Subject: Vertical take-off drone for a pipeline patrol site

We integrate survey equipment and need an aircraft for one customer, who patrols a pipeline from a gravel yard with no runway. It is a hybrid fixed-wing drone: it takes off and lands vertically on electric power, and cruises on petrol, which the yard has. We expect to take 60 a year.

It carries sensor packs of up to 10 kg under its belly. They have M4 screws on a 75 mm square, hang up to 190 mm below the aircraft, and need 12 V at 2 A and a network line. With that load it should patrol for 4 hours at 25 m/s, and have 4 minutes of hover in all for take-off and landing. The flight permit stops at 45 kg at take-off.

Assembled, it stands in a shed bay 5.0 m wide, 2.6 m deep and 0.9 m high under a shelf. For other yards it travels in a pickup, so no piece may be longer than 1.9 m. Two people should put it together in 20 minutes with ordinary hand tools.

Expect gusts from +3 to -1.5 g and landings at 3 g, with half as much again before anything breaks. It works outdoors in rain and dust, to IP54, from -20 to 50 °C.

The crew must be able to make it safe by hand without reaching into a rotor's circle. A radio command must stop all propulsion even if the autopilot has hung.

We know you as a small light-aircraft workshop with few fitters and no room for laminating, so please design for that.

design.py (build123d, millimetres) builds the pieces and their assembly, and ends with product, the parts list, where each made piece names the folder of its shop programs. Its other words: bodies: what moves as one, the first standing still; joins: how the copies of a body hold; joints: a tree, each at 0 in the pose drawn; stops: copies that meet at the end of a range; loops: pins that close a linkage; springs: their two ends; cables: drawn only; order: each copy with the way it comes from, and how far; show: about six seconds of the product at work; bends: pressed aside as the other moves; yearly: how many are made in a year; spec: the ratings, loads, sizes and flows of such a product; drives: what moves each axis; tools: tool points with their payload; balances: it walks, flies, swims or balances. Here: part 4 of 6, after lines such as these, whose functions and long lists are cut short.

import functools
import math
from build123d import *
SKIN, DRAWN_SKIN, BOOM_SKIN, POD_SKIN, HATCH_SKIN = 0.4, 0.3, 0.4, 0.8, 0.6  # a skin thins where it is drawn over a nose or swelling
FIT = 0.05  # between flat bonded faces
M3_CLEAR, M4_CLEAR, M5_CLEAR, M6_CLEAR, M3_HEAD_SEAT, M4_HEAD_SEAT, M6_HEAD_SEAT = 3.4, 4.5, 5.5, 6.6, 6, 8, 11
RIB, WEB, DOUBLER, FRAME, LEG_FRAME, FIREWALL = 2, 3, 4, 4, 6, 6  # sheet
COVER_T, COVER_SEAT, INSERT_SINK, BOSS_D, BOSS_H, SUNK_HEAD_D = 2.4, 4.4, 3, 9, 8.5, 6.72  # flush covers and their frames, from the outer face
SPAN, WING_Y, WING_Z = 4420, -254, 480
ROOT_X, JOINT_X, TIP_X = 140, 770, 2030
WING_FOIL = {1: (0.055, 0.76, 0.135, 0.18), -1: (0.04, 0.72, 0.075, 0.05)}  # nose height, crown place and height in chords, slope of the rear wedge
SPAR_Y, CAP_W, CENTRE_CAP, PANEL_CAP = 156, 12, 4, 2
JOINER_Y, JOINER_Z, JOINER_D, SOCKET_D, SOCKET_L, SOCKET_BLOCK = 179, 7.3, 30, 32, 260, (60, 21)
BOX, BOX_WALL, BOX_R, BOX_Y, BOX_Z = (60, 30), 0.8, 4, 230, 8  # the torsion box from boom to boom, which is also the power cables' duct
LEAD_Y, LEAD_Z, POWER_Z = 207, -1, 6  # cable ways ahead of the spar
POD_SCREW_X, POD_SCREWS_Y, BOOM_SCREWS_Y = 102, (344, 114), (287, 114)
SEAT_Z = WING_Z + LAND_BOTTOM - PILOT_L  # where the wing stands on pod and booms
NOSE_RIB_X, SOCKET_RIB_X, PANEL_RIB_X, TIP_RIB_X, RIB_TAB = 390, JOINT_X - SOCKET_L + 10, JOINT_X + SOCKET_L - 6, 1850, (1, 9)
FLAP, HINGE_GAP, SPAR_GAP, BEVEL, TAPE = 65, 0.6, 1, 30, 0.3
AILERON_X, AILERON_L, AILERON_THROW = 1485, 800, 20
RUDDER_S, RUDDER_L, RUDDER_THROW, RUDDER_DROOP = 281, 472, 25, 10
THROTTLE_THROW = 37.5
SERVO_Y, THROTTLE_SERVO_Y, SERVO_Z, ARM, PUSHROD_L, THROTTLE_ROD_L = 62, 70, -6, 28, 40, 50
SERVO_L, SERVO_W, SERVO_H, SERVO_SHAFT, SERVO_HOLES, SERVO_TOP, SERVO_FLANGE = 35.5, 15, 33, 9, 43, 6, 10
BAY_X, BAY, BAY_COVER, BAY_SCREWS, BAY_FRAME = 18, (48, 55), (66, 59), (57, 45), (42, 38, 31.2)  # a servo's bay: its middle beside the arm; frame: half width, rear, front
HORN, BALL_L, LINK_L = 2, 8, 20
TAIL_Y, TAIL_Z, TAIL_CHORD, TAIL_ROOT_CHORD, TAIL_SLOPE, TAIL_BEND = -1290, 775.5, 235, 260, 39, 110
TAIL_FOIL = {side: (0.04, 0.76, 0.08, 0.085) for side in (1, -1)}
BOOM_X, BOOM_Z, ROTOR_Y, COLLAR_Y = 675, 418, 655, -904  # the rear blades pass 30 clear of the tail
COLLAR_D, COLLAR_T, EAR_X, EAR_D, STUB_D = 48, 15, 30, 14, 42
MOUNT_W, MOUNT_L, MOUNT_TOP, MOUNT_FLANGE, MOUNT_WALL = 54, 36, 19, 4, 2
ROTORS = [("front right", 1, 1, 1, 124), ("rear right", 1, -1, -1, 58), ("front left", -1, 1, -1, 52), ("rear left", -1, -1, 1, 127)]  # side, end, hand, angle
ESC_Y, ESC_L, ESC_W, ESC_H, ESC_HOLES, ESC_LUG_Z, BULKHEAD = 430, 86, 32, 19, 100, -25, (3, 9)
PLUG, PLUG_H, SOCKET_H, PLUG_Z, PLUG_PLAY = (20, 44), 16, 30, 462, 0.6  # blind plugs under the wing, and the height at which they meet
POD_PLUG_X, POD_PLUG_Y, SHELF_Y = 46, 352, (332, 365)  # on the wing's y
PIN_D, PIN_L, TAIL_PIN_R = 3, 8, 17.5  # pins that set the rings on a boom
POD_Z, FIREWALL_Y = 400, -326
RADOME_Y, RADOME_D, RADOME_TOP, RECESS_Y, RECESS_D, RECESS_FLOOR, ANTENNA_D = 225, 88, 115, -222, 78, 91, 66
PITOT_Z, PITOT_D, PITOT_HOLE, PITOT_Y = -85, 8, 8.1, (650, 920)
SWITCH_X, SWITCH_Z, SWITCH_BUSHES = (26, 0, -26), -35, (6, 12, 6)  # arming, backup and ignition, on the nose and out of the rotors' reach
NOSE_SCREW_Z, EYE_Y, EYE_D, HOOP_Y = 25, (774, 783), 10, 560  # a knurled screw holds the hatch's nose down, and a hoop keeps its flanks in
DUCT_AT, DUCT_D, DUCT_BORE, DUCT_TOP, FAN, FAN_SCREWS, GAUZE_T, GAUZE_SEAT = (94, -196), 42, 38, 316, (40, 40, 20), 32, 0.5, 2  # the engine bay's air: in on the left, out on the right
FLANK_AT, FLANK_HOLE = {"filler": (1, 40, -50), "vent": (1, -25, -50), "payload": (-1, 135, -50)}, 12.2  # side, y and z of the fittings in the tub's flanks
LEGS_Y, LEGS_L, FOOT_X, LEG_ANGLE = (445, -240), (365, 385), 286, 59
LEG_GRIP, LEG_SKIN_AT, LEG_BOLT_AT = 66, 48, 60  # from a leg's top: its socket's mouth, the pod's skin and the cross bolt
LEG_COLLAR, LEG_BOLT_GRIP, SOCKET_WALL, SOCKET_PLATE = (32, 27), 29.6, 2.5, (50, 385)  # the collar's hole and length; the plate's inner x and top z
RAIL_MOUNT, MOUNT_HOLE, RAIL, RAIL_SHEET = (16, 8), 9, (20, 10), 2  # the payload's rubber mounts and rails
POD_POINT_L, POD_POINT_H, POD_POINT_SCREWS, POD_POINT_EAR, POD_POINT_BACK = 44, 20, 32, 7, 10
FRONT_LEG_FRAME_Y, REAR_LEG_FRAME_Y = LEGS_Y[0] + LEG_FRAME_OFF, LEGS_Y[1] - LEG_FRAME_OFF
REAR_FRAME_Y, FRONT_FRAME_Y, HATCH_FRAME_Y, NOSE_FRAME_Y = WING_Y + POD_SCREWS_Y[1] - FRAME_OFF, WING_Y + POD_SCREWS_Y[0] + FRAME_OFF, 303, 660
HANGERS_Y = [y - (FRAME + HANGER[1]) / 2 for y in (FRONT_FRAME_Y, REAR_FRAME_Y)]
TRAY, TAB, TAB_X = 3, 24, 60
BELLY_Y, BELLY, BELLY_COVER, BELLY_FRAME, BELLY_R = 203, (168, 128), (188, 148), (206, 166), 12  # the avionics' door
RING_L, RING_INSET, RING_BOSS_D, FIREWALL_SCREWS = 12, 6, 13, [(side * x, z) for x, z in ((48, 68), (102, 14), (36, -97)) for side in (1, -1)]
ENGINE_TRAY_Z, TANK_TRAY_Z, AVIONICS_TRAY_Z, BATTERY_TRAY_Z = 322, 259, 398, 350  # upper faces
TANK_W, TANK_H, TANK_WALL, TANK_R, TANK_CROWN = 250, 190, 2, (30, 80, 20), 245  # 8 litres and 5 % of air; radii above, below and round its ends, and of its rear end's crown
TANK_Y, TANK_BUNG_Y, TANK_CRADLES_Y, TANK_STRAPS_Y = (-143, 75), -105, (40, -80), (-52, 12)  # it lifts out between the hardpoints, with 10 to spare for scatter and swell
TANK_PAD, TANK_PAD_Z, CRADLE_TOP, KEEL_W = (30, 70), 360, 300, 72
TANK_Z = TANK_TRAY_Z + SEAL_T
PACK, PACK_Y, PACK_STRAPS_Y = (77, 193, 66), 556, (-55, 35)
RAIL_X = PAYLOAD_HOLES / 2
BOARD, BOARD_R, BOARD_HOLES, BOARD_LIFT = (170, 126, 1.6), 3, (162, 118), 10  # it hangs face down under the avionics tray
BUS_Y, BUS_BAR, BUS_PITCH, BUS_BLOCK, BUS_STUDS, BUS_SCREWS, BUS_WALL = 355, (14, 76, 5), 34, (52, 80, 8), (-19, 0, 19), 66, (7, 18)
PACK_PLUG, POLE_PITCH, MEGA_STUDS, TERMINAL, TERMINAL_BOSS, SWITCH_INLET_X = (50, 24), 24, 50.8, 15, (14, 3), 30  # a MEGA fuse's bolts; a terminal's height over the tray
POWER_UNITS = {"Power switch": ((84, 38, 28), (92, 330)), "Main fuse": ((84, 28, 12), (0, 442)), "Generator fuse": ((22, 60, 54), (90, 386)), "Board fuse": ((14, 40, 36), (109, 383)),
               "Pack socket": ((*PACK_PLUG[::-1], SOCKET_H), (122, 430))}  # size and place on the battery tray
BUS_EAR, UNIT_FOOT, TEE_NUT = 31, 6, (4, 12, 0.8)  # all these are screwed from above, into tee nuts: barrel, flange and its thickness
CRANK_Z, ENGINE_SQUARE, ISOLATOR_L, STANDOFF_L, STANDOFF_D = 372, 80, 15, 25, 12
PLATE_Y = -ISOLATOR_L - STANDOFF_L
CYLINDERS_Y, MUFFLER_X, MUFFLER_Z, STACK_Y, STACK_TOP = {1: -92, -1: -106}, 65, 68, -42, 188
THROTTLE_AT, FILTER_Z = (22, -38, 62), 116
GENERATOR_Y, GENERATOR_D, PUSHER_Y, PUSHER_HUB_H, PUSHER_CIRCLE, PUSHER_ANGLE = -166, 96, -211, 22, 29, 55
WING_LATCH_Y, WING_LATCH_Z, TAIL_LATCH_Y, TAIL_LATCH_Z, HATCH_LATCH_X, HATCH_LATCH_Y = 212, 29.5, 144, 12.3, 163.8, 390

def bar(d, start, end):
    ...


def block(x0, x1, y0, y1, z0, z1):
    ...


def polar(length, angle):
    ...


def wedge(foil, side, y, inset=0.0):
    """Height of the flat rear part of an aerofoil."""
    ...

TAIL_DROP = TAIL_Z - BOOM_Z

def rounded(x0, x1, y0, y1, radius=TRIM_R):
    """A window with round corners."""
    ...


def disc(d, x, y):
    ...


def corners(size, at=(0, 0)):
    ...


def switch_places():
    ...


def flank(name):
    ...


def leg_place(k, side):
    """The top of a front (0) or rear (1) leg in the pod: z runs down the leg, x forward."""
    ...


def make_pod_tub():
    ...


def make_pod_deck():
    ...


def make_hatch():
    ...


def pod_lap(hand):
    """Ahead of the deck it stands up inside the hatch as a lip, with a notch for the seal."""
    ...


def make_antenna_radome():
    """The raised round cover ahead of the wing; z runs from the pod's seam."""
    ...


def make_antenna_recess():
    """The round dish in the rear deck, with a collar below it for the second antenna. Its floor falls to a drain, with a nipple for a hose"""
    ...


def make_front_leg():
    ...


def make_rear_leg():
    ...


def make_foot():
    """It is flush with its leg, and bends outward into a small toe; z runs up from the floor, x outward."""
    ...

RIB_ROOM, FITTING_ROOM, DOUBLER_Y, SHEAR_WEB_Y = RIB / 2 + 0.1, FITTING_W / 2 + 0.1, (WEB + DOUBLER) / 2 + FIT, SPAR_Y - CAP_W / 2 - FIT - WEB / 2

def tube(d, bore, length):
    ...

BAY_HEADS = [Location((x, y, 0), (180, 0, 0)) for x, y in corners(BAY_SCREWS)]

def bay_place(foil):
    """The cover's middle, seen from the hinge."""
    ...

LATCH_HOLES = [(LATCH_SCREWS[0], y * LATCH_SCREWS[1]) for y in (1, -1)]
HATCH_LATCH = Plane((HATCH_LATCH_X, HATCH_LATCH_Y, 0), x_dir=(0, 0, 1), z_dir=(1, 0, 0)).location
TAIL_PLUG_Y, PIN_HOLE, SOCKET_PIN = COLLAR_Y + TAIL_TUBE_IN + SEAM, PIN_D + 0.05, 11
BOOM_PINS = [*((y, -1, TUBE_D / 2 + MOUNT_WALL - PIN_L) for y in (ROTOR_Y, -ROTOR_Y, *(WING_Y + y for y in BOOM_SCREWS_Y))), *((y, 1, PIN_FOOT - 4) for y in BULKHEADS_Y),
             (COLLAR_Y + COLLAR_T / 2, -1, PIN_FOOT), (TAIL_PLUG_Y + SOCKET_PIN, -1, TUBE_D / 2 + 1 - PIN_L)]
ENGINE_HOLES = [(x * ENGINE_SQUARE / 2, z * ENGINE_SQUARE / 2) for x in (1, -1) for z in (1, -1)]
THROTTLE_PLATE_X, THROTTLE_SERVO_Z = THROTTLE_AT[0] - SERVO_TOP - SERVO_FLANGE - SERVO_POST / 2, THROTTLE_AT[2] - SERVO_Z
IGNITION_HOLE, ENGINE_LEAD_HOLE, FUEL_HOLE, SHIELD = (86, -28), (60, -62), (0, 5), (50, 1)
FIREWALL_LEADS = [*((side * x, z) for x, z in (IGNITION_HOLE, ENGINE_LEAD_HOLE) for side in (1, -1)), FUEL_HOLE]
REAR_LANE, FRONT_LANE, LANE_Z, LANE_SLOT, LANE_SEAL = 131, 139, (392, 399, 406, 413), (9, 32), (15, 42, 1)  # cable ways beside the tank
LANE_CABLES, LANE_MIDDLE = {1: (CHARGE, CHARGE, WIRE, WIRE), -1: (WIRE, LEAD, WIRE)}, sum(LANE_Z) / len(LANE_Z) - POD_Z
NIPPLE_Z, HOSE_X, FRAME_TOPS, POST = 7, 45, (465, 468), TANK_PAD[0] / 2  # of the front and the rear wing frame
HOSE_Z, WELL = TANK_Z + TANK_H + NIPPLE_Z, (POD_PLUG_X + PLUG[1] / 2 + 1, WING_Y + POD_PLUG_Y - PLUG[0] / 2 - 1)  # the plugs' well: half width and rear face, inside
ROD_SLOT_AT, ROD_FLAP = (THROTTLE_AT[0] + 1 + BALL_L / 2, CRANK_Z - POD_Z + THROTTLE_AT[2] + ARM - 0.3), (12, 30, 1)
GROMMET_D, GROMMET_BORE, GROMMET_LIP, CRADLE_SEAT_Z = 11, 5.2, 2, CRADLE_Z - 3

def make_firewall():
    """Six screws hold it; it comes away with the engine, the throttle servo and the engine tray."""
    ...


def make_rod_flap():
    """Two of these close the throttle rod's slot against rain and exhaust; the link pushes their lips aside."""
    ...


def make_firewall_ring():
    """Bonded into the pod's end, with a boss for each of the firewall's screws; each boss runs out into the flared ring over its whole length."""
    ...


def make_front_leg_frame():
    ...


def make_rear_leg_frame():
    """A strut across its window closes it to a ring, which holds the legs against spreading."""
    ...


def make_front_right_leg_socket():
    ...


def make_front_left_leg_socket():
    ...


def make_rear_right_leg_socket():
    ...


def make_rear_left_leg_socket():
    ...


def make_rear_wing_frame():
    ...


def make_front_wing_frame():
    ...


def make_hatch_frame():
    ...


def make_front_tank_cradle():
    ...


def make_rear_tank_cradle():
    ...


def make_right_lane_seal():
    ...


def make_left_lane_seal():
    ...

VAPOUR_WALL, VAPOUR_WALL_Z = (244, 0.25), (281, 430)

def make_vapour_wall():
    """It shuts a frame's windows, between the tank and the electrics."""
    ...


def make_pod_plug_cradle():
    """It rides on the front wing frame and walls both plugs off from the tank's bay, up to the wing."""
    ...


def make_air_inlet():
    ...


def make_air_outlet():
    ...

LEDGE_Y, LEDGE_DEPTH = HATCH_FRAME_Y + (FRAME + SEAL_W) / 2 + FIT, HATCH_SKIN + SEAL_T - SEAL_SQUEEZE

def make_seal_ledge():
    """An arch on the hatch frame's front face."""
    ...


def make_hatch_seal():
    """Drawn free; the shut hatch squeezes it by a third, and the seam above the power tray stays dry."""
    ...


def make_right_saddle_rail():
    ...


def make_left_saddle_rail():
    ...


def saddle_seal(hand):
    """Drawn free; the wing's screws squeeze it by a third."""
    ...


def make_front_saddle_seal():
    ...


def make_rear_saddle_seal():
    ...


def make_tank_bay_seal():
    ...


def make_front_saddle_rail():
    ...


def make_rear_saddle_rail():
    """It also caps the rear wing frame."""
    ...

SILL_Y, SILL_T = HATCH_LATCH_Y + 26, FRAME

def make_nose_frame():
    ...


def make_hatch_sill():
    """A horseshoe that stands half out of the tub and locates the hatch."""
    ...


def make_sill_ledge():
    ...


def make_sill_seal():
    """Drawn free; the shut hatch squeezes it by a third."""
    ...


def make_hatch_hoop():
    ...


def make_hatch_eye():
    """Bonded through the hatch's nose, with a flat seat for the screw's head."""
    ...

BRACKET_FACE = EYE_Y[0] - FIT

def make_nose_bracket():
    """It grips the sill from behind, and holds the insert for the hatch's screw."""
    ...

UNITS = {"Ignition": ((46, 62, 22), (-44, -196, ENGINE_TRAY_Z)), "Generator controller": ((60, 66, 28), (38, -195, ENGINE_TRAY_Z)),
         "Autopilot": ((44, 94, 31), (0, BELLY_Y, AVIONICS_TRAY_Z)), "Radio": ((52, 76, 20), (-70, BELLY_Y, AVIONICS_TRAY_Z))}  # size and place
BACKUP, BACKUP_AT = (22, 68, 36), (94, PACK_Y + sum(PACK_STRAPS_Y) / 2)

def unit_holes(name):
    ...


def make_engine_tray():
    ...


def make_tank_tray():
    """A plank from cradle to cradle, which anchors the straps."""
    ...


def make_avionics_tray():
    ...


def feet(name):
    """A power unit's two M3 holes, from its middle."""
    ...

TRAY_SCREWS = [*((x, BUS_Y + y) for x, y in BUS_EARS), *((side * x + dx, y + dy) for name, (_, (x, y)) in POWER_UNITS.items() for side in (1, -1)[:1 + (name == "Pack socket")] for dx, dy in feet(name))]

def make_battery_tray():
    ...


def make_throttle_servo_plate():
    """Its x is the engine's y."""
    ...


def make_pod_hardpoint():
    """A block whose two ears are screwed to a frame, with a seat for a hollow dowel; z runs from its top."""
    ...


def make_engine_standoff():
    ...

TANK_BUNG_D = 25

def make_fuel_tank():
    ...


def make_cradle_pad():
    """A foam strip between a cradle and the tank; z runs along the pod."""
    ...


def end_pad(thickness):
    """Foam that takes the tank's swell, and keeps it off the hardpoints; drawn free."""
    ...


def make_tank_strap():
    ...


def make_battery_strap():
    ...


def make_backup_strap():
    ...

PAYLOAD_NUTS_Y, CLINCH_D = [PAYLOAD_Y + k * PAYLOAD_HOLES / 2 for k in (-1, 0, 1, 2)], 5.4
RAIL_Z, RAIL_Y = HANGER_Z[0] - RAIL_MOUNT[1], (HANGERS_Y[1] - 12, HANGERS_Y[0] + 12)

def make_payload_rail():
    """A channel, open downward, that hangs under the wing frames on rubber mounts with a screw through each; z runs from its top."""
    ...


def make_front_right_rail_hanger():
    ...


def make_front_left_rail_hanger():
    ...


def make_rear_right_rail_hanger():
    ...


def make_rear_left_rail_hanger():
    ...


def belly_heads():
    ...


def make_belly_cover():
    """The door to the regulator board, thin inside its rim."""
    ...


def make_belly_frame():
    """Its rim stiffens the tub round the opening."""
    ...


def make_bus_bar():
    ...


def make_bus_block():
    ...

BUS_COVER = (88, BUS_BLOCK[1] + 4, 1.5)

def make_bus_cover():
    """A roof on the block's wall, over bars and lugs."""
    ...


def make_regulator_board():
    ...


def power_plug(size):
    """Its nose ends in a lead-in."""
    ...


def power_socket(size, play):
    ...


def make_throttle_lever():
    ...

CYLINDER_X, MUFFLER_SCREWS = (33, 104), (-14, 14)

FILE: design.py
def make_crankcase():
    """With its mounting plate, intake and carburettor."""
    x, y, z = THROTTLE_AT
    with BuildPart() as case:
        with BuildSketch(Plane.XZ.offset(-PLATE_Y)):
            RectangleRounded(ENGINE_SQUARE + 18, ENGINE_SQUARE + 18, 9)
            with Locations(ENGINE_HOLES):
                Circle(2.75, mode=Mode.SUBTRACT)
        extrude(amount=6)
        with BuildSketch():
            Polygon((0, PLATE_Y - 6), (31, PLATE_Y - 6), (31, -136), (20, -152), (20, GENERATOR_Y - 4), (41, GENERATOR_Y - 4), (41, GENERATOR_Y - 26), (0, GENERATOR_Y - 26), align=None)
        revolve(axis=Axis.Y)
        with BuildSketch(Plane.XY.offset(27)):
            add(rounded(-CYLINDER_X[0], CYLINDER_X[0], -135, -64, 4))
        extrude(amount=-54)
        for angle in range(0, 360, 60):
            add(block(-1.5, 1.5, -130, -162, 0, 27).rotate(Axis.Y, angle))
        add([block(-14, 14, -52, -82, 20, 56), block(-14, 14, y + 14, -70, 52, 74), bar(30, (0, y, 60), (0, y, FILTER_Z))])
        for end in (1, -1):
            for boss_y in (-72, -128):
                add(bar(9, (end * 22, boss_y, 20), (end * 22, boss_y, 34)))
        add(bar(15.06, (0, -70, 0), (0, GENERATOR_Y - 30, 0)), mode=Mode.SUBTRACT)
        add(bar(5.06, (x, y, z), (x - 38.1, y, z)), mode=Mode.SUBTRACT)
    return case.part


def make_cylinder():
    """A finned barrel along +x, with its exhaust port on top."""
    inner, outer = CYLINDER_X
    with BuildPart() as barrel:
        add(bar(46, (inner, 0, 0), (outer, 0, 0)))
        for x in range(inner + 6, outer, 7):
            with BuildSketch(Plane.YZ.offset(x)):
                RectangleRounded(66, 62, 14)
            extrude(amount=2)
        add(block(MUFFLER_X - 11, MUFFLER_X + 11, -21, 21, 0, 33))
        with Locations([(MUFFLER_X, y, 33) for y in MUFFLER_SCREWS]):
            Hole(2.5, 12)
    return barrel.part

def make_plug_cap():
    with BuildPart() as cap:
        add([bar(18, (0, 0, 0), (24, 0, 0)), bar(13, (14, 0, 0), (14, 30, 0))])
    return cap.part


def muffler(side):
    """A can on its port flange with a stack that points up; y and z are the engine's."""
    y = CYLINDERS_Y[side]
    with BuildPart() as can:
        add(bar(40, (0, STACK_Y + 18, MUFFLER_Z), (0, y - 30, MUFFLER_Z)))
        fillet(can.edges().filter_by(GeomType.CIRCLE), 8)
        add([block(-11, 11, y - 21, y + 21, 33, MUFFLER_Z), bar(20, (0, STACK_Y, MUFFLER_Z), (0, STACK_Y, STACK_TOP))])
        add(bar(17, (0, STACK_Y, MUFFLER_Z), (0, STACK_Y, STACK_TOP)), mode=Mode.SUBTRACT)
        with Locations([(0, y + dy, MUFFLER_Z + 20) for dy in MUFFLER_SCREWS]):
            CounterBoreHole(2.75, 4.75, 13)
    return can.part


def make_right_muffler():
    return muffler(1)


def make_left_muffler():
    return muffler(-1)


def make_air_filter():
    with BuildPart() as drum:
        with BuildSketch(Plane.XZ):
            Polygon((0, 0), (36, 0), (36, 22), (33, 26), (27, 26), (27, 22), (0, 22), align=None)
        revolve(axis=Axis.Z)
    return drum.part


def make_filter_lid():
    with BuildPart() as lid:
        with BuildSketch(Plane.XZ):
            Polygon((0, 0), (26.8, 0), (26.8, 4), (20, 7), (5, 8), (5, 11), (0, 11), align=None)
        revolve(axis=Axis.Z)
    return lid.part


def make_crankshaft():
    """With the generator's drum and the propeller hub on it."""
    r, back = GENERATOR_D / 2, GENERATOR_Y - 34
    with BuildPart() as crank:
        with BuildSketch():
            Polygon((0, -70.1), (7.5, -70.1), (7.5, GENERATOR_Y - 26.1), (12, GENERATOR_Y - 26.1), (12, GENERATOR_Y - 29), (41.8, GENERATOR_Y - 29), (41.8, GENERATOR_Y), (r, GENERATOR_Y), (r, back + 3), (r - 4, back),
                    (22, back - 3), (22, PUSHER_Y), (5, PUSHER_Y), (5, PUSHER_Y - 32), (0, PUSHER_Y - 32), align=None)
        revolve(axis=Axis.Y)
        with Locations(Plane.XZ.offset(-PUSHER_Y)):
            with PolarLocations(PUSHER_CIRCLE / 2, 4, 45):
                Hole(2.5, 13)
            with PolarLocations(33, 8):
                Hole(5.5, 17)
    return crank.part


def isolator(d, length, screw, studs):
    """A rubber bobbin with a stud at each end."""
    with BuildPart() as bobbin:
        add([bar(d, (0, 0, 0), (0, 0, length)), bar(screw, (0, 0, -studs[0]), (0, 0, length + studs[1]))])
    return bobbin.part


def make_engine_isolator():
    return isolator(20, ISOLATOR_L, 5, (15, 10))


def rubber_mount(size, through):
    """Half of a two-piece mount, with its steel sleeve and cap; z runs from the plate that it holds."""
    with BuildPart() as half:
        add([bar(size[0], (0, 0, 0), (0, 0, size[1])), bar(MOUNT_HOLE, (0, 0, 0), (0, 0, -through / 2))])
        Hole(2.6)
    return half.part


def box_unit(name, fins=0):
    """A cased unit with four M3 holes below and two rows of sockets, or fins, on top."""
    (w, length, h), _ = UNITS[name]
    with BuildPart() as unit:
        with BuildSketch():
            RectangleRounded(w, length, 3)
        extrude(amount=h)
        with BuildSketch(Plane.XY.offset(h)):
            with GridLocations(5, 0, fins, 1) if fins else GridLocations(w / 2, 11, 2, 3):
                Rectangle(*((2.5, length) if fins else (13, 5)))
        extrude(amount=-5, mode=Mode.SUBTRACT)
        for x, y in corners((w - 10, length - 10)):
            add(bar(3, (x, y, 0), (x, y, 8)), mode=Mode.SUBTRACT)
    return unit.part


def make_ignition():
    return box_unit("Ignition")


def make_generator_controller():
    return box_unit("Generator controller", 10)


def make_autopilot():
    return box_unit("Autopilot")


def make_radio():
    return box_unit("Radio", 8)


def soft_box(size):
    with BuildPart() as box:
        Box(*size, align=(Align.CENTER, Align.CENTER, Align.MIN))
        fillet(box.edges().filter_by(Axis.Z), 4)
    return box.part


def make_lift_battery():
    return soft_box(PACK)


def make_backup_battery():
    return soft_box(BACKUP)


def power_unit(name, body, terminals=()):
    """A unit that is screwed to the tray, with a raised M6 terminal at each of these x."""
    d, height = TERMINAL_BOSS
    with BuildPart() as unit:
        add(body)
        for x in terminals:
            add(bar(d, (x, 0, TERMINAL - height), (x, 0, TERMINAL)))
            add(bar(6, (x, 0, TERMINAL - 10), (x, 0, TERMINAL)), mode=Mode.SUBTRACT)
        for x, y in feet(name):
            add([bar(M3_CLEAR, (x, y, 0), (x, y, UNIT_FOOT)), bar(M3_HEAD_SEAT, (x, y, UNIT_FOOT), (x, y, 60))], mode=Mode.SUBTRACT)
    return unit.part


def make_power_switch():
    """Its inlet stands on a step; its outlet is a copper blade, which is screwed to the plus bar."""
    (w, length, h), (x, y) = POWER_UNITS["Power switch"]
    stud, bar_top = (BUS_PITCH / 2 - x, BUS_Y + BUS_STUDS[0] - y), BUS_BLOCK[2] + BUS_BAR[2]
    with BuildPart() as switch:
        add(soft_box((w, length, h)))
        add(block(SWITCH_INLET_X - 10, w, -length, length, TERMINAL - TERMINAL_BOSS[1], h), mode=Mode.SUBTRACT)
        with BuildSketch(Plane.XY.offset(h)):
            with Locations((-24, 0)), GridLocations(6, 0, 5, 1):
                Rectangle(3, length)
        extrude(amount=-5, mode=Mode.SUBTRACT)
        with BuildSketch(Plane.XY.offset(bar_top)):
            add(rounded(stud[0] - 7, 0, stud[1] - 7, stud[1] + 7))
            add(disc(6.4, *stud), mode=Mode.SUBTRACT)
        extrude(amount=LUG_T)
    return power_unit("Power switch", switch.part, [SWITCH_INLET_X])


def make_main_fuse():
    size = POWER_UNITS["Main fuse"][0]
    return power_unit("Main fuse", [soft_box(size), block(-15, 15, -8, 8, size[2], size[2] + 10)], (MEGA_STUDS / 2, -MEGA_STUDS / 2))


def branch_fuse(name):
    return power_unit(name, soft_box(POWER_UNITS[name][0]))


def make_pack_socket():
    return power_unit("Pack socket", power_socket(PACK_PLUG, 0.1).moved(PACK_MOUTH))


PACK_MOUTH = Pos(0, 0, SOCKET_H) * Rot(180, 0, 90)


def make_lug_boot():
    """It slides along the cable, grips the lug's barrel and hoods its screw."""
    axis = lambda d, x0, x1: bar(d, (x0, 0, MAIN_BARREL / 2), (x1, 0, MAIN_BARREL / 2))
    with BuildPart() as boot:
        add([axis(16.8, -8, 14), axis(14, 14, LUG_L + 4)])
        add([axis(14.4, -8, 12), block(-8, 12, -7.2, 7.2, -5, MAIN_BARREL / 2), axis(MAIN_BARREL - 0.2, 12, LUG_L + 4)], mode=Mode.SUBTRACT)
    return boot.part


def make_tee_nut():
    """z runs from its flange's bearing face; its prongs are left out"""
    barrel, flange, thickness = TEE_NUT
    with BuildPart() as nut:
        add([bar(flange, (0, 0, 0), (0, 0, -thickness)), bar(barrel, (0, 0, 0), (0, 0, TRAY - 0.2))])
        Hole(1.5)
    return nut.part


def make_bay_fan():
    """Its frame, hub and struts."""
    with BuildPart() as fan:
        with BuildSketch():
            RectangleRounded(*FAN[:2], 4)
            Circle(DUCT_BORE / 2, mode=Mode.SUBTRACT)
            with Locations(corners((FAN_SCREWS, FAN_SCREWS))):
                Circle(M3_CLEAR / 2, mode=Mode.SUBTRACT)
            Circle(10)
            with PolarLocations(14.5, 4):
                Rectangle(10, 2)
        extrude(amount=FAN[2])
    return fan.part


def make_duct_gauze():
    with BuildPart() as gauze:
        Cylinder(DUCT_BORE / 2 - FIT, GAUZE_T, align=(Align.CENTER, Align.CENTER, Align.MIN))
    return gauze.part


HATCH_SCREW_L, HATCH_SCREW_TURNS = 16, 27


def make_hatch_screw():
    with BuildPart() as screw:
        add([bar(16, (0, 0, 0), (0, 0, 3.5)), bar(4, (0, 0, 0), (0, 0, -HATCH_SCREW_L))])
    return screw.part


def make_satellite_antenna():
    with BuildPart() as puck:
        Cylinder(ANTENNA_D / 2, 14, align=(Align.CENTER, Align.CENTER, Align.MAX))
    return puck.part


def make_pitot_tube():
    with BuildPart() as probe:
        add(bar(PITOT_D, (0, 0, 0), (0, 0, PITOT_Y[1] - PITOT_Y[0])))
        chamfer(probe.edges().sort_by(Axis.Z)[-1], 2)
        Hole(1)
    return probe.part


NIPPLE_D, NIPPLE_X, NIPPLES_Y = 4, 20, (-8, 0, 8)


def make_tank_bung():
    """An expanding stopper with feed, vent and filler nipples, and a felt filter on its pickup tube; z runs from the tank's top."""
    with BuildPart() as bung:
        add([bar(TANK_BUNG_D + 0.8, (0, 0, -10), (0, 0, 0)), bar(TANK_BUNG_D + 10, (0, 0, 0), (0, 0, 3)), block(-8, 8, -12, 12, 3, NIPPLE_Z + 3), bar(5, (0, 0, 0), (0, 0, 10 - TANK_H)), bar(16, (0, 0, 30 - TANK_H), (0, 0, 6 - TANK_H))])
        for y in NIPPLES_Y:
            add(bar(NIPPLE_D, (0, y, NIPPLE_Z), (NIPPLE_X, y, NIPPLE_Z)))
    return bung.part


ELBOW = (11, 14)  # a flank fitting's nipple: its depth under the skin, and its length


def flank_fitting(head, elbow=True):
    """An M12 bush that goes in from inside; z runs outward from the skin's outer face, and the nipple points up."""
    (depth, length), flange = ELBOW, -POD_SKIN - 0.2
    with BuildPart() as bush:
        add([bar(12, (0, 0, flange), (0, 0, head)), bar(17, (0, 0, flange), (0, 0, flange - 2)), bar(9, (0, 0, flange), (0, 0, -depth - 3))])
        add(bar(6, (0, 0, head), (0, 0, -4)), mode=Mode.SUBTRACT)
        if elbow:
            add(bar(NIPPLE_D, (0, 0, -depth), (0, length, -depth)))
    return bush.part


def make_heat_shield():
    with BuildPart() as shield:
        Cylinder(SHIELD[0] / 2, SHIELD[1], align=(Align.CENTER, Align.CENTER, Align.MIN))
    return shield.part


def make_grommet():
    with BuildPart() as grommet:
        add([bar(GROMMET_D + 4, (0, 0, 0), (0, 0, GROMMET_LIP)), bar(GROMMET_D - 0.1, (0, 0, 0), (0, 0, -FIREWALL))])
        Hole(GROMMET_BORE / 2)
    return grommet.part


def toggle_switch(bush, w, length, depth):
    """z runs outward from the skin's outer face."""
    with BuildPart() as switch:
        add([block(-w / 2, w / 2, -length / 2, length / 2, -depth, -POD_SKIN - bush / 8), block(-5, 5, -0.4, 0.4, -depth - 4, -depth), bar(bush, (0, 0, -3), (0, 0, bush / 2 + 3)), bar(bush / 2, (0, 0, 6), (0, 0, bush + 9))])
    return switch.part


SMALL_TOGGLE, BIG_TOGGLE = (SWITCH_BUSHES[0], 13, 8, 12), (SWITCH_BUSHES[1], 16, 28, 20)


def panel_nut(d, flats, height):
    with BuildPart() as nut:
        with BuildSketch():
            RegularPolygon(flats / 2, 6, major_radius=False)
            Circle(d / 2, mode=Mode.SUBTRACT)
        extrude(amount=height)
    return nut.part


LUG_T, LUG_L, MAIN_BARREL, TRUNK_BARREL = 2, 26, 11, 9


def cable_lug(barrel):
    with BuildPart() as lug:
        add([tube(13, 6.4, LUG_T), block(4, 12, -4, 4, 0, LUG_T), bar(barrel, (10, 0, barrel / 2), (LUG_L, 0, barrel / 2))])
    return lug.part


def make_board_spacer():
    with BuildPart() as post:
        with BuildSketch():
            RegularPolygon(2.75, 6, major_radius=False)
            Circle(1.5, mode=Mode.SUBTRACT)
        extrude(amount=BOARD_LIFT)
    return post.part


# ---- Standard parts

def cap_screw(d, length):
    head, key = {3: (5.5, 2.5), 4: (7, 3), 5: (8.5, 4), 6: (10, 5)}[d]
    with BuildPart() as screw:
        add([bar(head, (0, 0, 0), (0, 0, d)), bar(d, (0, 0, 0), (0, 0, -length))])
        with BuildSketch(Plane.XY.offset(d)):
            RegularPolygon(key / 2, 6, major_radius=False)
        extrude(amount=-0.55 * d, mode=Mode.SUBTRACT)
    return screw.part


def make_cover_screw():
    with BuildPart() as screw:
        with BuildSketch(Plane.XZ):
            Polygon((0, 0), (SUNK_HEAD_D / 2, 0), (1.5, 1.5 - SUNK_HEAD_D / 2), (1.5, -8), (0, -8), align=None)
        revolve(axis=Axis.Z)
        with BuildSketch():
            RegularPolygon(1, 6, major_radius=False)
        extrude(amount=-1.1, mode=Mode.SUBTRACT)
    return screw.part


def make_clinch_nut():
    with BuildPart() as nut:
        add([bar(7.9, (0, 0, 0), (0, 0, 2)), bar(CLINCH_D, (0, 0, 0), (0, 0, -0.9))])
        Hole(2)
    return nut.part


def lock_nut(d):
    flats, hexagon, height = {3: (5.5, 2.4, 4), 4: (7, 3.2, 5), 5: (8, 4.7, 6.2)}[d]
    with BuildPart() as nut:
        with BuildSketch():
            RegularPolygon(flats / 2, 6, major_radius=False)
        extrude(amount=hexagon)
        Cylinder(0.46 * flats, height, align=(Align.CENTER, Align.CENTER, Align.MIN))
        Hole(d / 2)
    return nut.part


def make_pushrod_nut():
    with BuildPart() as nut:
        with BuildSketch():
            RegularPolygon(2.75, 6, major_radius=False)
            Circle(1.5, mode=Mode.SUBTRACT)
        extrude(amount=2.4)
    return nut.part


def pin(d, length):
    with BuildPart() as piece:
        Cylinder(d / 2, length, align=(Align.CENTER, Align.CENTER, Align.MIN))
        chamfer(piece.edges().filter_by(GeomType.CIRCLE), d / 10)
    return piece.part


def heat_set_insert(d, length):
    with BuildPart() as bush:
        Cylinder((d + 1) / 2, length, align=(Align.CENTER, Align.CENTER, Align.MAX))
        Hole(d / 2)
    return bush.part


def threaded_rod(length):
    with BuildPart() as rod:
        Cylinder(1.5, length, align=(Align.CENTER, Align.CENTER, Align.MAX))
    return rod.part


# ---- Places. Right-hand copies come first

SIDES = (1, -1)
WING, TAIL, POD, ENGINE = Pos(0, WING_Y, WING_Z), Pos(0, TAIL_Y, TAIL_Z), Pos(0, 0, POD_Z), Pos(0, FIREWALL_Y, CRANK_Z)
BOOM = {side: Pos(side * BOOM_X, 0, BOOM_Z) for side in SIDES}
PANEL = {side: TAIL * Location((side * BOOM_X, 0, -TAIL_DROP), (0, side * TAIL_SLOPE, 0)) for side in SIDES}
UP, DOWN, FORWARD, AFT = (0, 0, 1), (0, 0, -1), (0, 1, 0), (0, -1, 0)


def at(origin, z, x=None):
    return Plane(origin, x_dir=x, z_dir=z).location


def across(x):
    """For a rib."""
    return at((x, 0, 0), (1, 0, 0), FORWARD)


def upright(y, side=1):
    """For a spar, a frame or a ring on a boom."""
    return at((0, y, 0), (0, -side, 0), (side, 0, 0))


def on_firewall(hole):
    return POD * at((hole[0], FIREWALL_Y, hole[1]), AFT)


def ribs(*xs):
    return [WING * across(side * x) for side in SIDES for x in xs]


class Linkage:
    """Servo, arm and pushrod as a parallelogram. x runs along the hinge; the servo lies on the side opposite way, and its case along y times case."""

    def __init__(self, name, hinge, way, case, throw, angle=0, reach=SERVO_Y, rod=PUSHROD_L):
        self.name, self.hinge, self.way, self.throw, self.angle = name, hinge, way, throw, angle
        shaft, out = hinge * Pos(0, reach, SERVO_Z), (way, 0, 0)
        self.surface, self.axis = hinge * Rot(angle, 0, 0), Plane(hinge).x_dir
        self.servo = shaft * at((-way * SERVO_TOP, 0, 0), out, (0, case, 0))
        self.arm, self.lever = (place * Rot(angle, 0, 0) * at((0, 0, 0), out, DOWN) for place in (shaft, hinge))
        self.eyes = [place * Pos(ARM, 0, 1 + BALL_L / 2) for place in (self.arm, self.lever)]
        a, b = (eye.position for eye in self.eyes)
        self.links = [at(a, self.axis, b - a), at(b, self.axis, a - b)]
        self.rod = at((a + b) / 2 + (b - a).normalized() * (rod / 2), b - a)
        self.lugs = [self.servo * Pos(SERVO_L / 2 - SERVO_SHAFT + end * SERVO_HOLES / 2, 0, -SERVO_FLANGE) for end in SIDES]


AILERONS = [Linkage(f"{name} aileron", WING * Pos(side * AILERON_X, FLAP, wedge(WING_FOIL, 1, FLAP)), side, -1, AILERON_THROW) for side, name in zip(SIDES, ("right", "left"))]
RUDDERS = [Linkage(f"{name} ruddervator", PANEL[side] * Pos(-side * RUDDER_S, FLAP, wedge(TAIL_FOIL, 1, FLAP)), -side, 1, RUDDER_THROW, RUDDER_DROOP * (side > 0)) for side, name in zip(SIDES, ("right", "left"))]
THROTTLE = Linkage("throttle", ENGINE * Pos(THROTTLE_AT) * Rot(0, 180, 0), -1, 1, THROTTLE_THROW, 0, THROTTLE_SERVO_Y, THROTTLE_ROD_L)
SURFACES = AILERONS + RUDDERS
LINKAGES = [*SURFACES, THROTTLE]
TURNED, FLIPPED = Rot(0, 0, 180), Rot(180, 0, 0)
BAYS = [link.hinge * Pos(-link.way * BAY_X, 0, 0) * bay_place(WING_FOIL if link in AILERONS else TAIL_FOIL) for link in SURFACES]
COVER_HEADS = [*(bay * head for bay in BAYS for head in BAY_HEADS), *(POD * head for head in belly_heads())]
SOCKET_BLOCKS_X = [x + way * (SOCKET_BLOCK[0] / 2 + FRAME + 2) for x, way in ((SOCKET_RIB_X, 1), (JOINT_X, -1), (JOINT_X, 1), (PANEL_RIB_X, -1))]
DOUBLERS = [WING * upright(SPAR_Y + way * DOUBLER_Y, side) for side in SIDES for way in SIDES]
SHEAR_WEBS = [WING * upright(SHEAR_WEB_Y, side) for side in SIDES]
LATCHES = {"right wing latch": WING * Pos(JOINT_X, WING_LATCH_Y, WING_LATCH_Z), "left wing latch": WING * Pos(-JOINT_X, WING_LATCH_Y, WING_LATCH_Z) * TURNED, "tail latch": TAIL * Pos(0, TAIL_LATCH_Y, TAIL_LATCH_Z),
           "right hatch latch": POD * HATCH_LATCH, "left hatch latch": POD * Pos(0, 2 * HATCH_LATCH_Y, 0) * TURNED * HATCH_LATCH}
LATCH_PLACES = list(LATCHES.values())
LATCH_FIXINGS = [place * Pos(way * x, y, 0) for place in LATCH_PLACES for way in (-1, 1) for x, y in LATCH_HOLES]
MOTORS = [BOOM[side] * Pos(0, end * ROTOR_Y, MOUNT_TOP) for _, side, end, _, _ in ROTORS]
BELLS = [place * Rot(0, 0, rotor[4]) for place, rotor in zip(MOTORS, ROTORS)]
ESCS = [BOOM[side] * Pos(0, end * ESC_Y, ESC_LUG_Z) for side in SIDES for end in SIDES]
ESC_LUGS = [place * Pos(0, math.copysign(ESC_HOLES / 2, place.position.Y) * end, 0) * FLIPPED for place in ESCS for end in (-1, 1)]
CRANK = ENGINE * Rot(0, -PUSHER_ANGLE, 0)
PUSHER = CRANK * at((0, PUSHER_Y - PUSHER_HUB_H, 0), FORWARD, (1, 0, 0))
ENGINE_MOUNTS = [ENGINE * at((x, 0, z), AFT) for x, z in ENGINE_HOLES]
POD_POINTS = [Pos(side * POD_SCREW_X, WING_Y + y, SEAT_Z) * Rot(0, 0, turn) for y, turn in zip(POD_SCREWS_Y, (180, 0)) for side in SIDES]
POD_POINT_HEADS = [place * at((end * POD_POINT_SCREWS / 2, -POD_POINT_BACK - FRAME, -POD_POINT_H / 2), AFT) for place in POD_POINTS for end in SIDES]
LEGS = [POD * leg_place(k, side) for k in (0, 1) for side in SIDES]
RAIL_POINTS = [Pos(side * RAIL_X, y, RAIL_Z) for side in SIDES for y in HANGERS_Y]
BOARD_PLACE = Pos(0, BELLY_Y, AVIONICS_TRAY_Z - TRAY - BOARD_LIFT) * FLIPPED
BOARD_POINTS = [BOARD_PLACE * Pos(x, y, -BOARD_LIFT) for x, y in corners(BOARD_HOLES)]
BUS = Pos(0, BUS_Y, BATTERY_TRAY_Z + BUS_BLOCK[2])
BUS_LUGS = [BUS * Pos(side * BUS_PITCH / 2, y, BUS_BAR[2]) * Rot(0, 0, 90 - 90 * side) for y in BUS_STUDS[::-1] for side in SIDES]
BUS_POINTS = [BUS * Pos(x, y, 0) for x, y in corners((BUS_PITCH, BUS_SCREWS))]
BUS_ROOF_POINTS = [BUS * Pos(0, end * BUS_SCREWS / 2, BUS_WALL[1]) for end in SIDES]
ON_TRAY = {name: Pos(*place, BATTERY_TRAY_Z) for name, (_, place) in POWER_UNITS.items()}
UNIT_LUGS = [*(ON_TRAY["Main fuse"] * Rot(0, 0, turn) * Pos(MEGA_STUDS / 2, 0, TERMINAL) for turn in (0, 180)), ON_TRAY["Power switch"] * Pos(SWITCH_INLET_X, 0, TERMINAL) * Rot(0, 0, 90)]
# Plus lies at the keyed end of the packs' and the booms' plugs. The left ones are turned half round, as their leads are, so a boom fits only its own side
POWER_PLUGS = [*(Pos(side * BOOM_X, WING_Y + BOX_Y, PLUG_Z) * Rot(0, 0, 90 - 90 * side) for side in SIDES), *(Pos(side * POD_PLUG_X, WING_Y + POD_PLUG_Y, PLUG_Z) * Rot(0, 0, 90) for side in SIDES)]
PACK_SOCKETS = [Pos(side * POWER_UNITS["Pack socket"][1][0], POWER_UNITS["Pack socket"][1][1], BATTERY_TRAY_Z) * Rot(0, 0, 90 - 90 * side) for side in SIDES]
WING_PLUGS = [WING * at((side * JOINT_X, LEAD_Y, LEAD_Z), (-side, 0, 0)) for side in SIDES]
TAIL_PLUGS = [BOOM[side] * at((0, TAIL_PLUG_Y, 0), FORWARD, (1, 0, 0)) for side in SIDES]
RING_PINS = [BOOM[side] * at((0, y, way * r), (0, 0, way)) for side in SIDES for y, way, r in BOOM_PINS]
COLLAR_EARS = [BOOM[side] * at((x, COLLAR_Y - COLLAR_T, 0), AFT) for side in SIDES for x in (EAR_X, -EAR_X)]
TANK_AT, HATCH_SCREW = Pos(0, 0, TANK_Z), POD * at((0, EYE_Y[1], NOSE_SCREW_Z), FORWARD)
BAY_WALLS = [(REAR_FRAME_Y + FRAME / 2 + FIT, 1, REAR_LANE), (FRONT_FRAME_Y - FRAME / 2 - FIT, -1, FRONT_LANE)]  # the tank bay's ends: y, the way to the tank, and the cable ways' x
LANE_SEALS = {side: [Pos(side * x, y + way * LANE_SEAL[2] / 2, POD_Z + LANE_MIDDLE) * upright(0) for y, way, x in BAY_WALLS] for side in SIDES}
END_PADS = [Pos(0, 0, TANK_PAD_Z) * upright(y + way * (VAPOUR_WALL[1] + FIT), -way) for y, way, _ in BAY_WALLS]
DUCTS = [Pos(side * DUCT_AT[0], DUCT_AT[1], DUCT_TOP) for side in SIDES]
FAN_POINTS = [DUCTS[1] * Pos(hole) for hole in corners((FAN_SCREWS, FAN_SCREWS))]


def circle_of(place, diameter):
    return [place * Pos(*polar(diameter / 2, 45 + 90 * k), 0) for k in range(4)]


def both_faces(places, thickness):
    """On the upper faces of plates, then on their lower."""
    return [*places, *(place * Pos(0, 0, -thickness) * FLIPPED for place in places)]


def copies_at(places, piece):
    return [place * piece for place in places]


if __name__ == "__main__":
    m3x6, m3x8, m3x10, m3x12 = (cap_screw(3, length) for length in (6, 8, 10, 12))
    m3_nut, m5_washer, wave_washer, insert = lock_nut(3), tube(10, 5.3, 1), tube(10, 5.3, 0.5), heat_set_insert(3, 4)
    ring_pin = pin(PIN_D, PIN_L)
    assembly = Compound(children=[
        POD * make_pod_tub(),  # Pod tub-1
        POD * make_pod_deck(),  # Pod deck-1
        POD * pod_lap(1),  # Right pod seam tape-1
        POD * pod_lap(-1),  # Left pod seam tape-1
        POD * make_right_saddle_rail(),  # Right saddle rail-1
        POD * make_left_saddle_rail(),  # Left saddle rail-1
        POD * saddle_seal(1),  # Right saddle seal-1
        POD * saddle_seal(-1),  # Left saddle seal-1
        POD * make_front_saddle_rail(),  # Front saddle rail-1
        POD * make_rear_saddle_rail(),  # Rear saddle rail-1
        POD * make_front_saddle_seal(),  # Front saddle seal-1
        POD * make_rear_saddle_seal(),  # Rear saddle seal-1
        POD * make_tank_bay_seal(),  # Tank bay seal-1
        POD * make_hatch(),  # Hatch-1
        POD * upright(HOOP_Y) * make_hatch_hoop(),  # Hatch hoop-1
        POD * make_hatch_eye(),  # Hatch eye-1
        POD * make_nose_bracket(),  # Nose bracket-1
        POD * at((0, BRACKET_FACE, NOSE_SCREW_Z), FORWARD) * heat_set_insert(4, 8),  # Bracket insert-1
        HATCH_SCREW * make_hatch_screw(),  # Hatch screw with locking patch-1
        POD * make_hatch_sill(),  # Hatch sill-1
        POD * Pos(0, 0, SILL_T / 2 + FIT) * make_sill_ledge(),  # Sill ledge-1
        POD * Pos(0, 0, SILL_T / 2 + FIT) * make_sill_seal(),  # Sill seal-1
        POD * upright(LEDGE_Y) * make_seal_ledge(),  # Seal ledge-1
        POD * upright(LEDGE_Y) * make_hatch_seal(),  # Hatch seal-1
        POD * upright(FIREWALL_Y + FIREWALL / 2) * make_firewall(),  # Firewall-1
        POD * make_firewall_ring(),  # Firewall ring-1
        *copies_at([on_firewall(hole) * Pos(0, 0, -FIREWALL) for hole in FIREWALL_SCREWS], heat_set_insert(4, 8)),  # Firewall insert
        *copies_at(map(on_firewall, FIREWALL_SCREWS), tube(9, 4.3, 0.8)),  # Firewall washer
        *copies_at([on_firewall(hole) * Pos(0, 0, 0.8) for hole in FIREWALL_SCREWS], cap_screw(4, 14)),  # Firewall screw with locking patch
        POD * upright(REAR_LEG_FRAME_Y) * make_rear_leg_frame(),  # Rear leg frame-1
        POD * upright(FRONT_LEG_FRAME_Y) * make_front_leg_frame(),  # Front leg frame-1
        POD * upright(REAR_FRAME_Y) * make_rear_wing_frame(),  # Rear wing frame-1
        POD * upright(FRONT_FRAME_Y) * make_front_wing_frame(),  # Front wing frame-1
        POD * upright(HATCH_FRAME_Y) * make_hatch_frame(),  # Hatch frame-1
        POD * upright(NOSE_FRAME_Y) * make_nose_frame(),  # Nose frame-1
        *copies_at([POD * upright(y, -way) for y, way, _ in BAY_WALLS], make_vapour_wall()),  # Vapour wall
        *copies_at(LANE_SEALS[1], make_right_lane_seal()),  # Right lane seal
        *copies_at(LANE_SEALS[-1], make_left_lane_seal()),  # Left lane seal
        POD * upright(TANK_CRADLES_Y[0]) * make_front_tank_cradle(),  # Front tank cradle-1
        POD * upright(TANK_CRADLES_Y[1]) * make_rear_tank_cradle(),  # Rear tank cradle-1
        *copies_at([TANK_AT * upright(y) for y in TANK_CRADLES_Y], make_cradle_pad()),  # Cradle pad
        END_PADS[0] * end_pad(7),  # Rear tank pad-1
        END_PADS[1] * end_pad(25),  # Front tank pad-1
        POD * make_air_outlet(),  # Air outlet-1
        POD * make_air_inlet(),  # Air inlet-1
        *copies_at([place * Pos(0, 0, -GAUZE_SEAT) for place in DUCTS], make_duct_gauze()),  # Duct gauze
        DUCTS[1] * make_bay_fan(),  # Bay fan-1
        *copies_at(FAN_POINTS, insert),  # Fan insert
        *copies_at([place * Pos(0, 0, FAN[2]) for place in FAN_POINTS], cap_screw(3, 25)),  # Fan screw with locking patch
        Pos(0, 0, ENGINE_TRAY_Z) * make_engine_tray(),  # Engine tray-1
        Pos(0, 0, TANK_TRAY_Z) * make_tank_tray(),  # Tank tray-1
        Pos(0, 0, AVIONICS_TRAY_Z) * make_avionics_tray(),  # Avionics tray-1
        Pos(0, 0, BATTERY_TRAY_Z) * make_battery_tray(),  # Battery tray-1
        *copies_at(POD_POINTS, make_pod_hardpoint()),  # Pod hardpoint
        *copies_at(POD_POINT_HEADS, m5_washer),  # Frame washer
        *copies_at([place * Pos(0, 0, 1) for place in POD_POINT_HEADS], cap_screw(5, 12)),  # Frame screw with locking patch
        POD * make_front_right_leg_socket(),  # Front right leg socket-1
        POD * make_front_left_leg_socket(),  # Front left leg socket-1
        POD * make_rear_right_leg_socket(),  # Rear right leg socket-1
        POD * make_rear_left_leg_socket(),  # Rear left leg socket-1
        *copies_at(LEGS[:2], make_front_leg()),  # Front leg
        *copies_at(LEGS[2:], make_rear_leg()),  # Rear leg

        *copies_at([place * at((-LEG_BOLT_GRIP / 2, 0, LEG_BOLT_AT), (-1, 0, 0)) for place in LEGS], cap_screw(3, 35)),  # Leg screw
        *copies_at([place * at((LEG_BOLT_GRIP / 2, 0, LEG_BOLT_AT), (1, 0, 0)) for place in LEGS], m3_nut),  # Leg nut
        *copies_at([Pos(side * FOOT_X, y, 0) * Rot(0, 0, 90 - 90 * side) for y in LEGS_Y for side in SIDES], make_foot()),  # Foot
        TANK_AT * make_fuel_tank(),  # Fuel tank-1
        TANK_AT * Pos(0, TANK_BUNG_Y, TANK_H) * make_tank_bung(),  # Tank bung-1
        *copies_at([Pos(0, y, TANK_TRAY_Z) for y in TANK_STRAPS_Y], make_tank_strap()),  # Tank strap
        POD * flank("filler") * flank_fitting(7),  # Filler valve-1
        POD * flank("vent") * flank_fitting(5),  # Vent outlet-1
        POD * flank("payload") * flank_fitting(10, False),  # Payload socket-1
        *copies_at([POD * flank(name) * Pos(0, 0, FIT) for name in FLANK_AT], panel_nut(12, 15, 3)),  # Flank nut
        *copies_at([*map(on_firewall, FIREWALL_LEADS), at((HOSE_X, REAR_FRAME_Y + FRAME / 2, HOSE_Z), FORWARD)], make_grommet()),  # Cable grommet
        *copies_at([on_firewall((side * MUFFLER_X, CRANK_Z - POD_Z + MUFFLER_Z)) * Pos(0, 0, FIT) for side in SIDES], make_heat_shield()),  # Heat shield
        *copies_at([POD * at((ROD_SLOT_AT[0], FIREWALL_Y - FIT, ROD_SLOT_AT[1]), AFT, (side, 0, 0)) for side in SIDES], make_rod_flap()),  # Rod flap
        POD * Pos(0, RADOME_Y, 0) * make_antenna_radome(),  # Antenna radome-1
        POD * Pos(0, RECESS_Y, 0) * make_antenna_recess(),  # Antenna recess-1
        *copies_at([POD * Pos(0, y, z - 2 - FIT) for y, z in ((RADOME_Y, RADOME_TOP), (RECESS_Y, RECESS_FLOOR))], make_satellite_antenna()),  # Satellite antenna
        POD * at((0, PITOT_Y[0], PITOT_Z), FORWARD) * make_pitot_tube(),  # Pitot tube-1
        *copies_at([POD * place for place in switch_places()[::2]], toggle_switch(*SMALL_TOGGLE)),  # Arming and ignition switch
        POD * switch_places()[1] * toggle_switch(*BIG_TOGGLE),  # Backup switch-1
        *copies_at([POD * place * Pos(0, 0, FIT) for place in switch_places()[::2]], panel_nut(6, 8, 2.5)),  # Switch nut
        POD * switch_places()[1] * Pos(0, 0, FIT) * panel_nut(12, 15, 3),  # Backup switch nut-1
        POD * make_belly_frame(),  # Belly frame-1
        POD * make_belly_cover(),  # Belly cover-1
        POD * make_front_right_rail_hanger(),  # Front right rail hanger-1
        POD * make_front_left_rail_hanger(),  # Front left rail hanger-1
        POD * make_rear_right_rail_hanger(),  # Rear right rail hanger-1
        POD * make_rear_left_rail_hanger(),  # Rear left rail hanger-1
        *copies_at([place * Pos(0, 0, RAIL_MOUNT[1]) * FLIPPED for place in RAIL_POINTS], heat_set_insert(5, 8)),  # Hanger insert
        *copies_at([Pos(side * RAIL_X, 0, RAIL_Z) for side in SIDES], make_payload_rail()),  # Payload rail
        *copies_at([Pos(side * RAIL_X, y, RAIL_Z) for side in SIDES for y in PAYLOAD_NUTS_Y], make_clinch_nut()),  # Clinch nut
        *copies_at(both_faces(RAIL_POINTS, RAIL_SHEET), rubber_mount(RAIL_MOUNT, RAIL_SHEET)),  # Payload isolator
        *copies_at([place * Pos(0, 0, -RAIL_SHEET - RAIL_MOUNT[1]) * FLIPPED for place in RAIL_POINTS], cap_screw(5, 25)),  # Rail screw with locking patch
        Pos(UNITS["Ignition"][1]) * make_ignition(),  # Ignition-1
        Pos(UNITS["Generator controller"][1]) * make_generator_controller(),  # Generator controller-1
        Pos(UNITS["Autopilot"][1]) * make_autopilot(),  # Autopilot-1
        Pos(UNITS["Radio"][1]) * make_radio(),  # Radio-1
        *copies_at([Pos(x, y, UNITS[name][1][2] - TRAY) * FLIPPED for name in UNITS for x, y in unit_holes(name)], m3x10),  # Unit screw with locking patch
        Pos(*BACKUP_AT, BATTERY_TRAY_Z) * make_backup_battery(),  # Backup battery-1
        Pos(*BACKUP_AT, BATTERY_TRAY_Z) * make_backup_strap(),  # Backup strap-1
        *copies_at([Pos(side * (PACK[0] / 2 + 0.5), PACK_Y, BATTERY_TRAY_Z) for side in SIDES], make_lift_battery()),  # Lift battery
        *copies_at([Pos(0, PACK_Y + y, BATTERY_TRAY_Z) for y in PACK_STRAPS_Y], make_battery_strap()),  # Battery strap
        ON_TRAY["Power switch"] * make_power_switch(),  # Power switch-1
        ON_TRAY["Main fuse"] * make_main_fuse(),  # Main fuse-1
        ON_TRAY["Generator fuse"] * branch_fuse("Generator fuse"),  # Generator fuse-1
        ON_TRAY["Board fuse"] * branch_fuse("Board fuse"),  # Board fuse-1
        *copies_at([Pos(x, y, BATTERY_TRAY_Z - TRAY) for x, y in TRAY_SCREWS], make_tee_nut()),  # Tee nut
        *copies_at([Pos(x, y, BATTERY_TRAY_Z + UNIT_FOOT) for x, y in TRAY_SCREWS], m3x10),  # Tray screw with locking patch
        BOARD_PLACE * make_regulator_board(),  # Regulator board-1
        *copies_at(BOARD_POINTS, make_board_spacer()),  # Board spacer
        *copies_at([place * Pos(0, 0, BOARD_LIFT + BOARD[2]) for place in BOARD_POINTS], m3x6),  # Board screw with locking patch
        *copies_at([place * Pos(0, 0, -TRAY) * FLIPPED for place in BOARD_POINTS], m3x8),  # Spacer screw with locking patch
        BUS * Pos(0, 0, -BUS_BLOCK[2]) * make_bus_block(),  # Bus block-1
        *copies_at(BUS_POINTS + BUS_ROOF_POINTS, insert),  # Bus insert
        *copies_at([BUS * Pos(side * BUS_PITCH / 2, 0, 0) for side in SIDES], make_bus_bar()),  # Bus bar
        *copies_at([place * Pos(0, 0, BUS_BAR[2]) for place in BUS_POINTS], m3x10),  # Bus screw with locking patch
        *copies_at(BUS_LUGS[5:] + UNIT_LUGS, cable_lug(MAIN_BARREL)),  # Main lug
        *copies_at(UNIT_LUGS, make_lug_boot()),  # Lug boot
        *copies_at(BUS_LUGS[:4], cable_lug(TRUNK_BARREL)),  # Cable lug
        *copies_at([place * Pos(0, 0, LUG_T) for place in BUS_LUGS + UNIT_LUGS], tube(12, 6.4, 0.5)),  # Lug washer
        *copies_at([place * Pos(0, 0, LUG_T + 0.5) for place in BUS_LUGS + UNIT_LUGS], cap_screw(6, 10)),  # Lug screw
        BUS * Pos(0, 0, BUS_WALL[1]) * make_bus_cover(),  # Bus cover-1
        *copies_at([place * Pos(0, 0, BUS_COVER[2]) for place in BUS_ROOF_POINTS], m3x6),  # Bus cover screw with locking patch
        *copies_at([place * PACK_MOUTH for place in PACK_SOCKETS], power_plug(PACK_PLUG)),  # Pack plug
        *copies_at(PACK_SOCKETS, make_pack_socket()),  # Pack socket
        POD * make_pod_plug_cradle(),  # Pod plug cradle-1
        *copies_at(POWER_PLUGS, power_plug(PLUG)),  # Power plug
        *copies_at(POWER_PLUGS, power_socket(PLUG, PLUG_PLAY)),  # Power socket

        *copies_at(ENGINE_MOUNTS, make_engine_isolator()),  # Engine isolator
        *copies_at([place * Pos(0, 0, -FIREWALL) * FLIPPED for place in ENGINE_MOUNTS], m5_washer),  # Isolator washer
        *copies_at([place * Pos(0, 0, -FIREWALL - 1) * FLIPPED for place in ENGINE_MOUNTS], lock_nut(5)),  # Isolator nut
        *copies_at([place * Pos(0, 0, ISOLATOR_L) for place in ENGINE_MOUNTS], make_engine_standoff()),  # Engine standoff
        *copies_at([place * Pos(0, 0, 6 - PLATE_Y) for place in ENGINE_MOUNTS], cap_screw(5, 16)),  # Engine screw with thread lock
        ENGINE * make_crankcase(),  # Engine crankcase-1
        CRANK * make_crankshaft(),  # Engine crankshaft-1
        *copies_at([ENGINE * Pos(0, CYLINDERS_Y[side], 0) * Rot(0, 0, 90 - 90 * side) for side in SIDES], make_cylinder()),  # Engine cylinder
        *copies_at([ENGINE * Pos(side * CYLINDER_X[1], CYLINDERS_Y[side], 0) * Rot(0, 90 - 90 * side, 0) for side in SIDES], make_plug_cap()),  # Spark plug cap
        ENGINE * Pos(0, THROTTLE_AT[1], FILTER_Z) * make_air_filter(),  # Air filter-1
        ENGINE * Pos(0, THROTTLE_AT[1], FILTER_Z + 22) * make_filter_lid(),  # Air filter lid-1
        THROTTLE.lever * make_throttle_lever(),  # Throttle lever-1
        ENGINE * Pos(MUFFLER_X, 0, 0) * make_right_muffler(),  # Right muffler-1
        ENGINE * Pos(-MUFFLER_X, 0, 0) * make_left_muffler(),  # Left muffler-1
        *copies_at([ENGINE * Pos(side * MUFFLER_X, CYLINDERS_Y[side] + y, MUFFLER_Z + 7) for side in SIDES for y in MUFFLER_SCREWS], cap_screw(5, 50)),  # Muffler screw with thread lock
        ENGINE * Pos(0, 0, THROTTLE_SERVO_Z) * across(THROTTLE_PLATE_X) * make_throttle_servo_plate(),  # Throttle servo plate-1
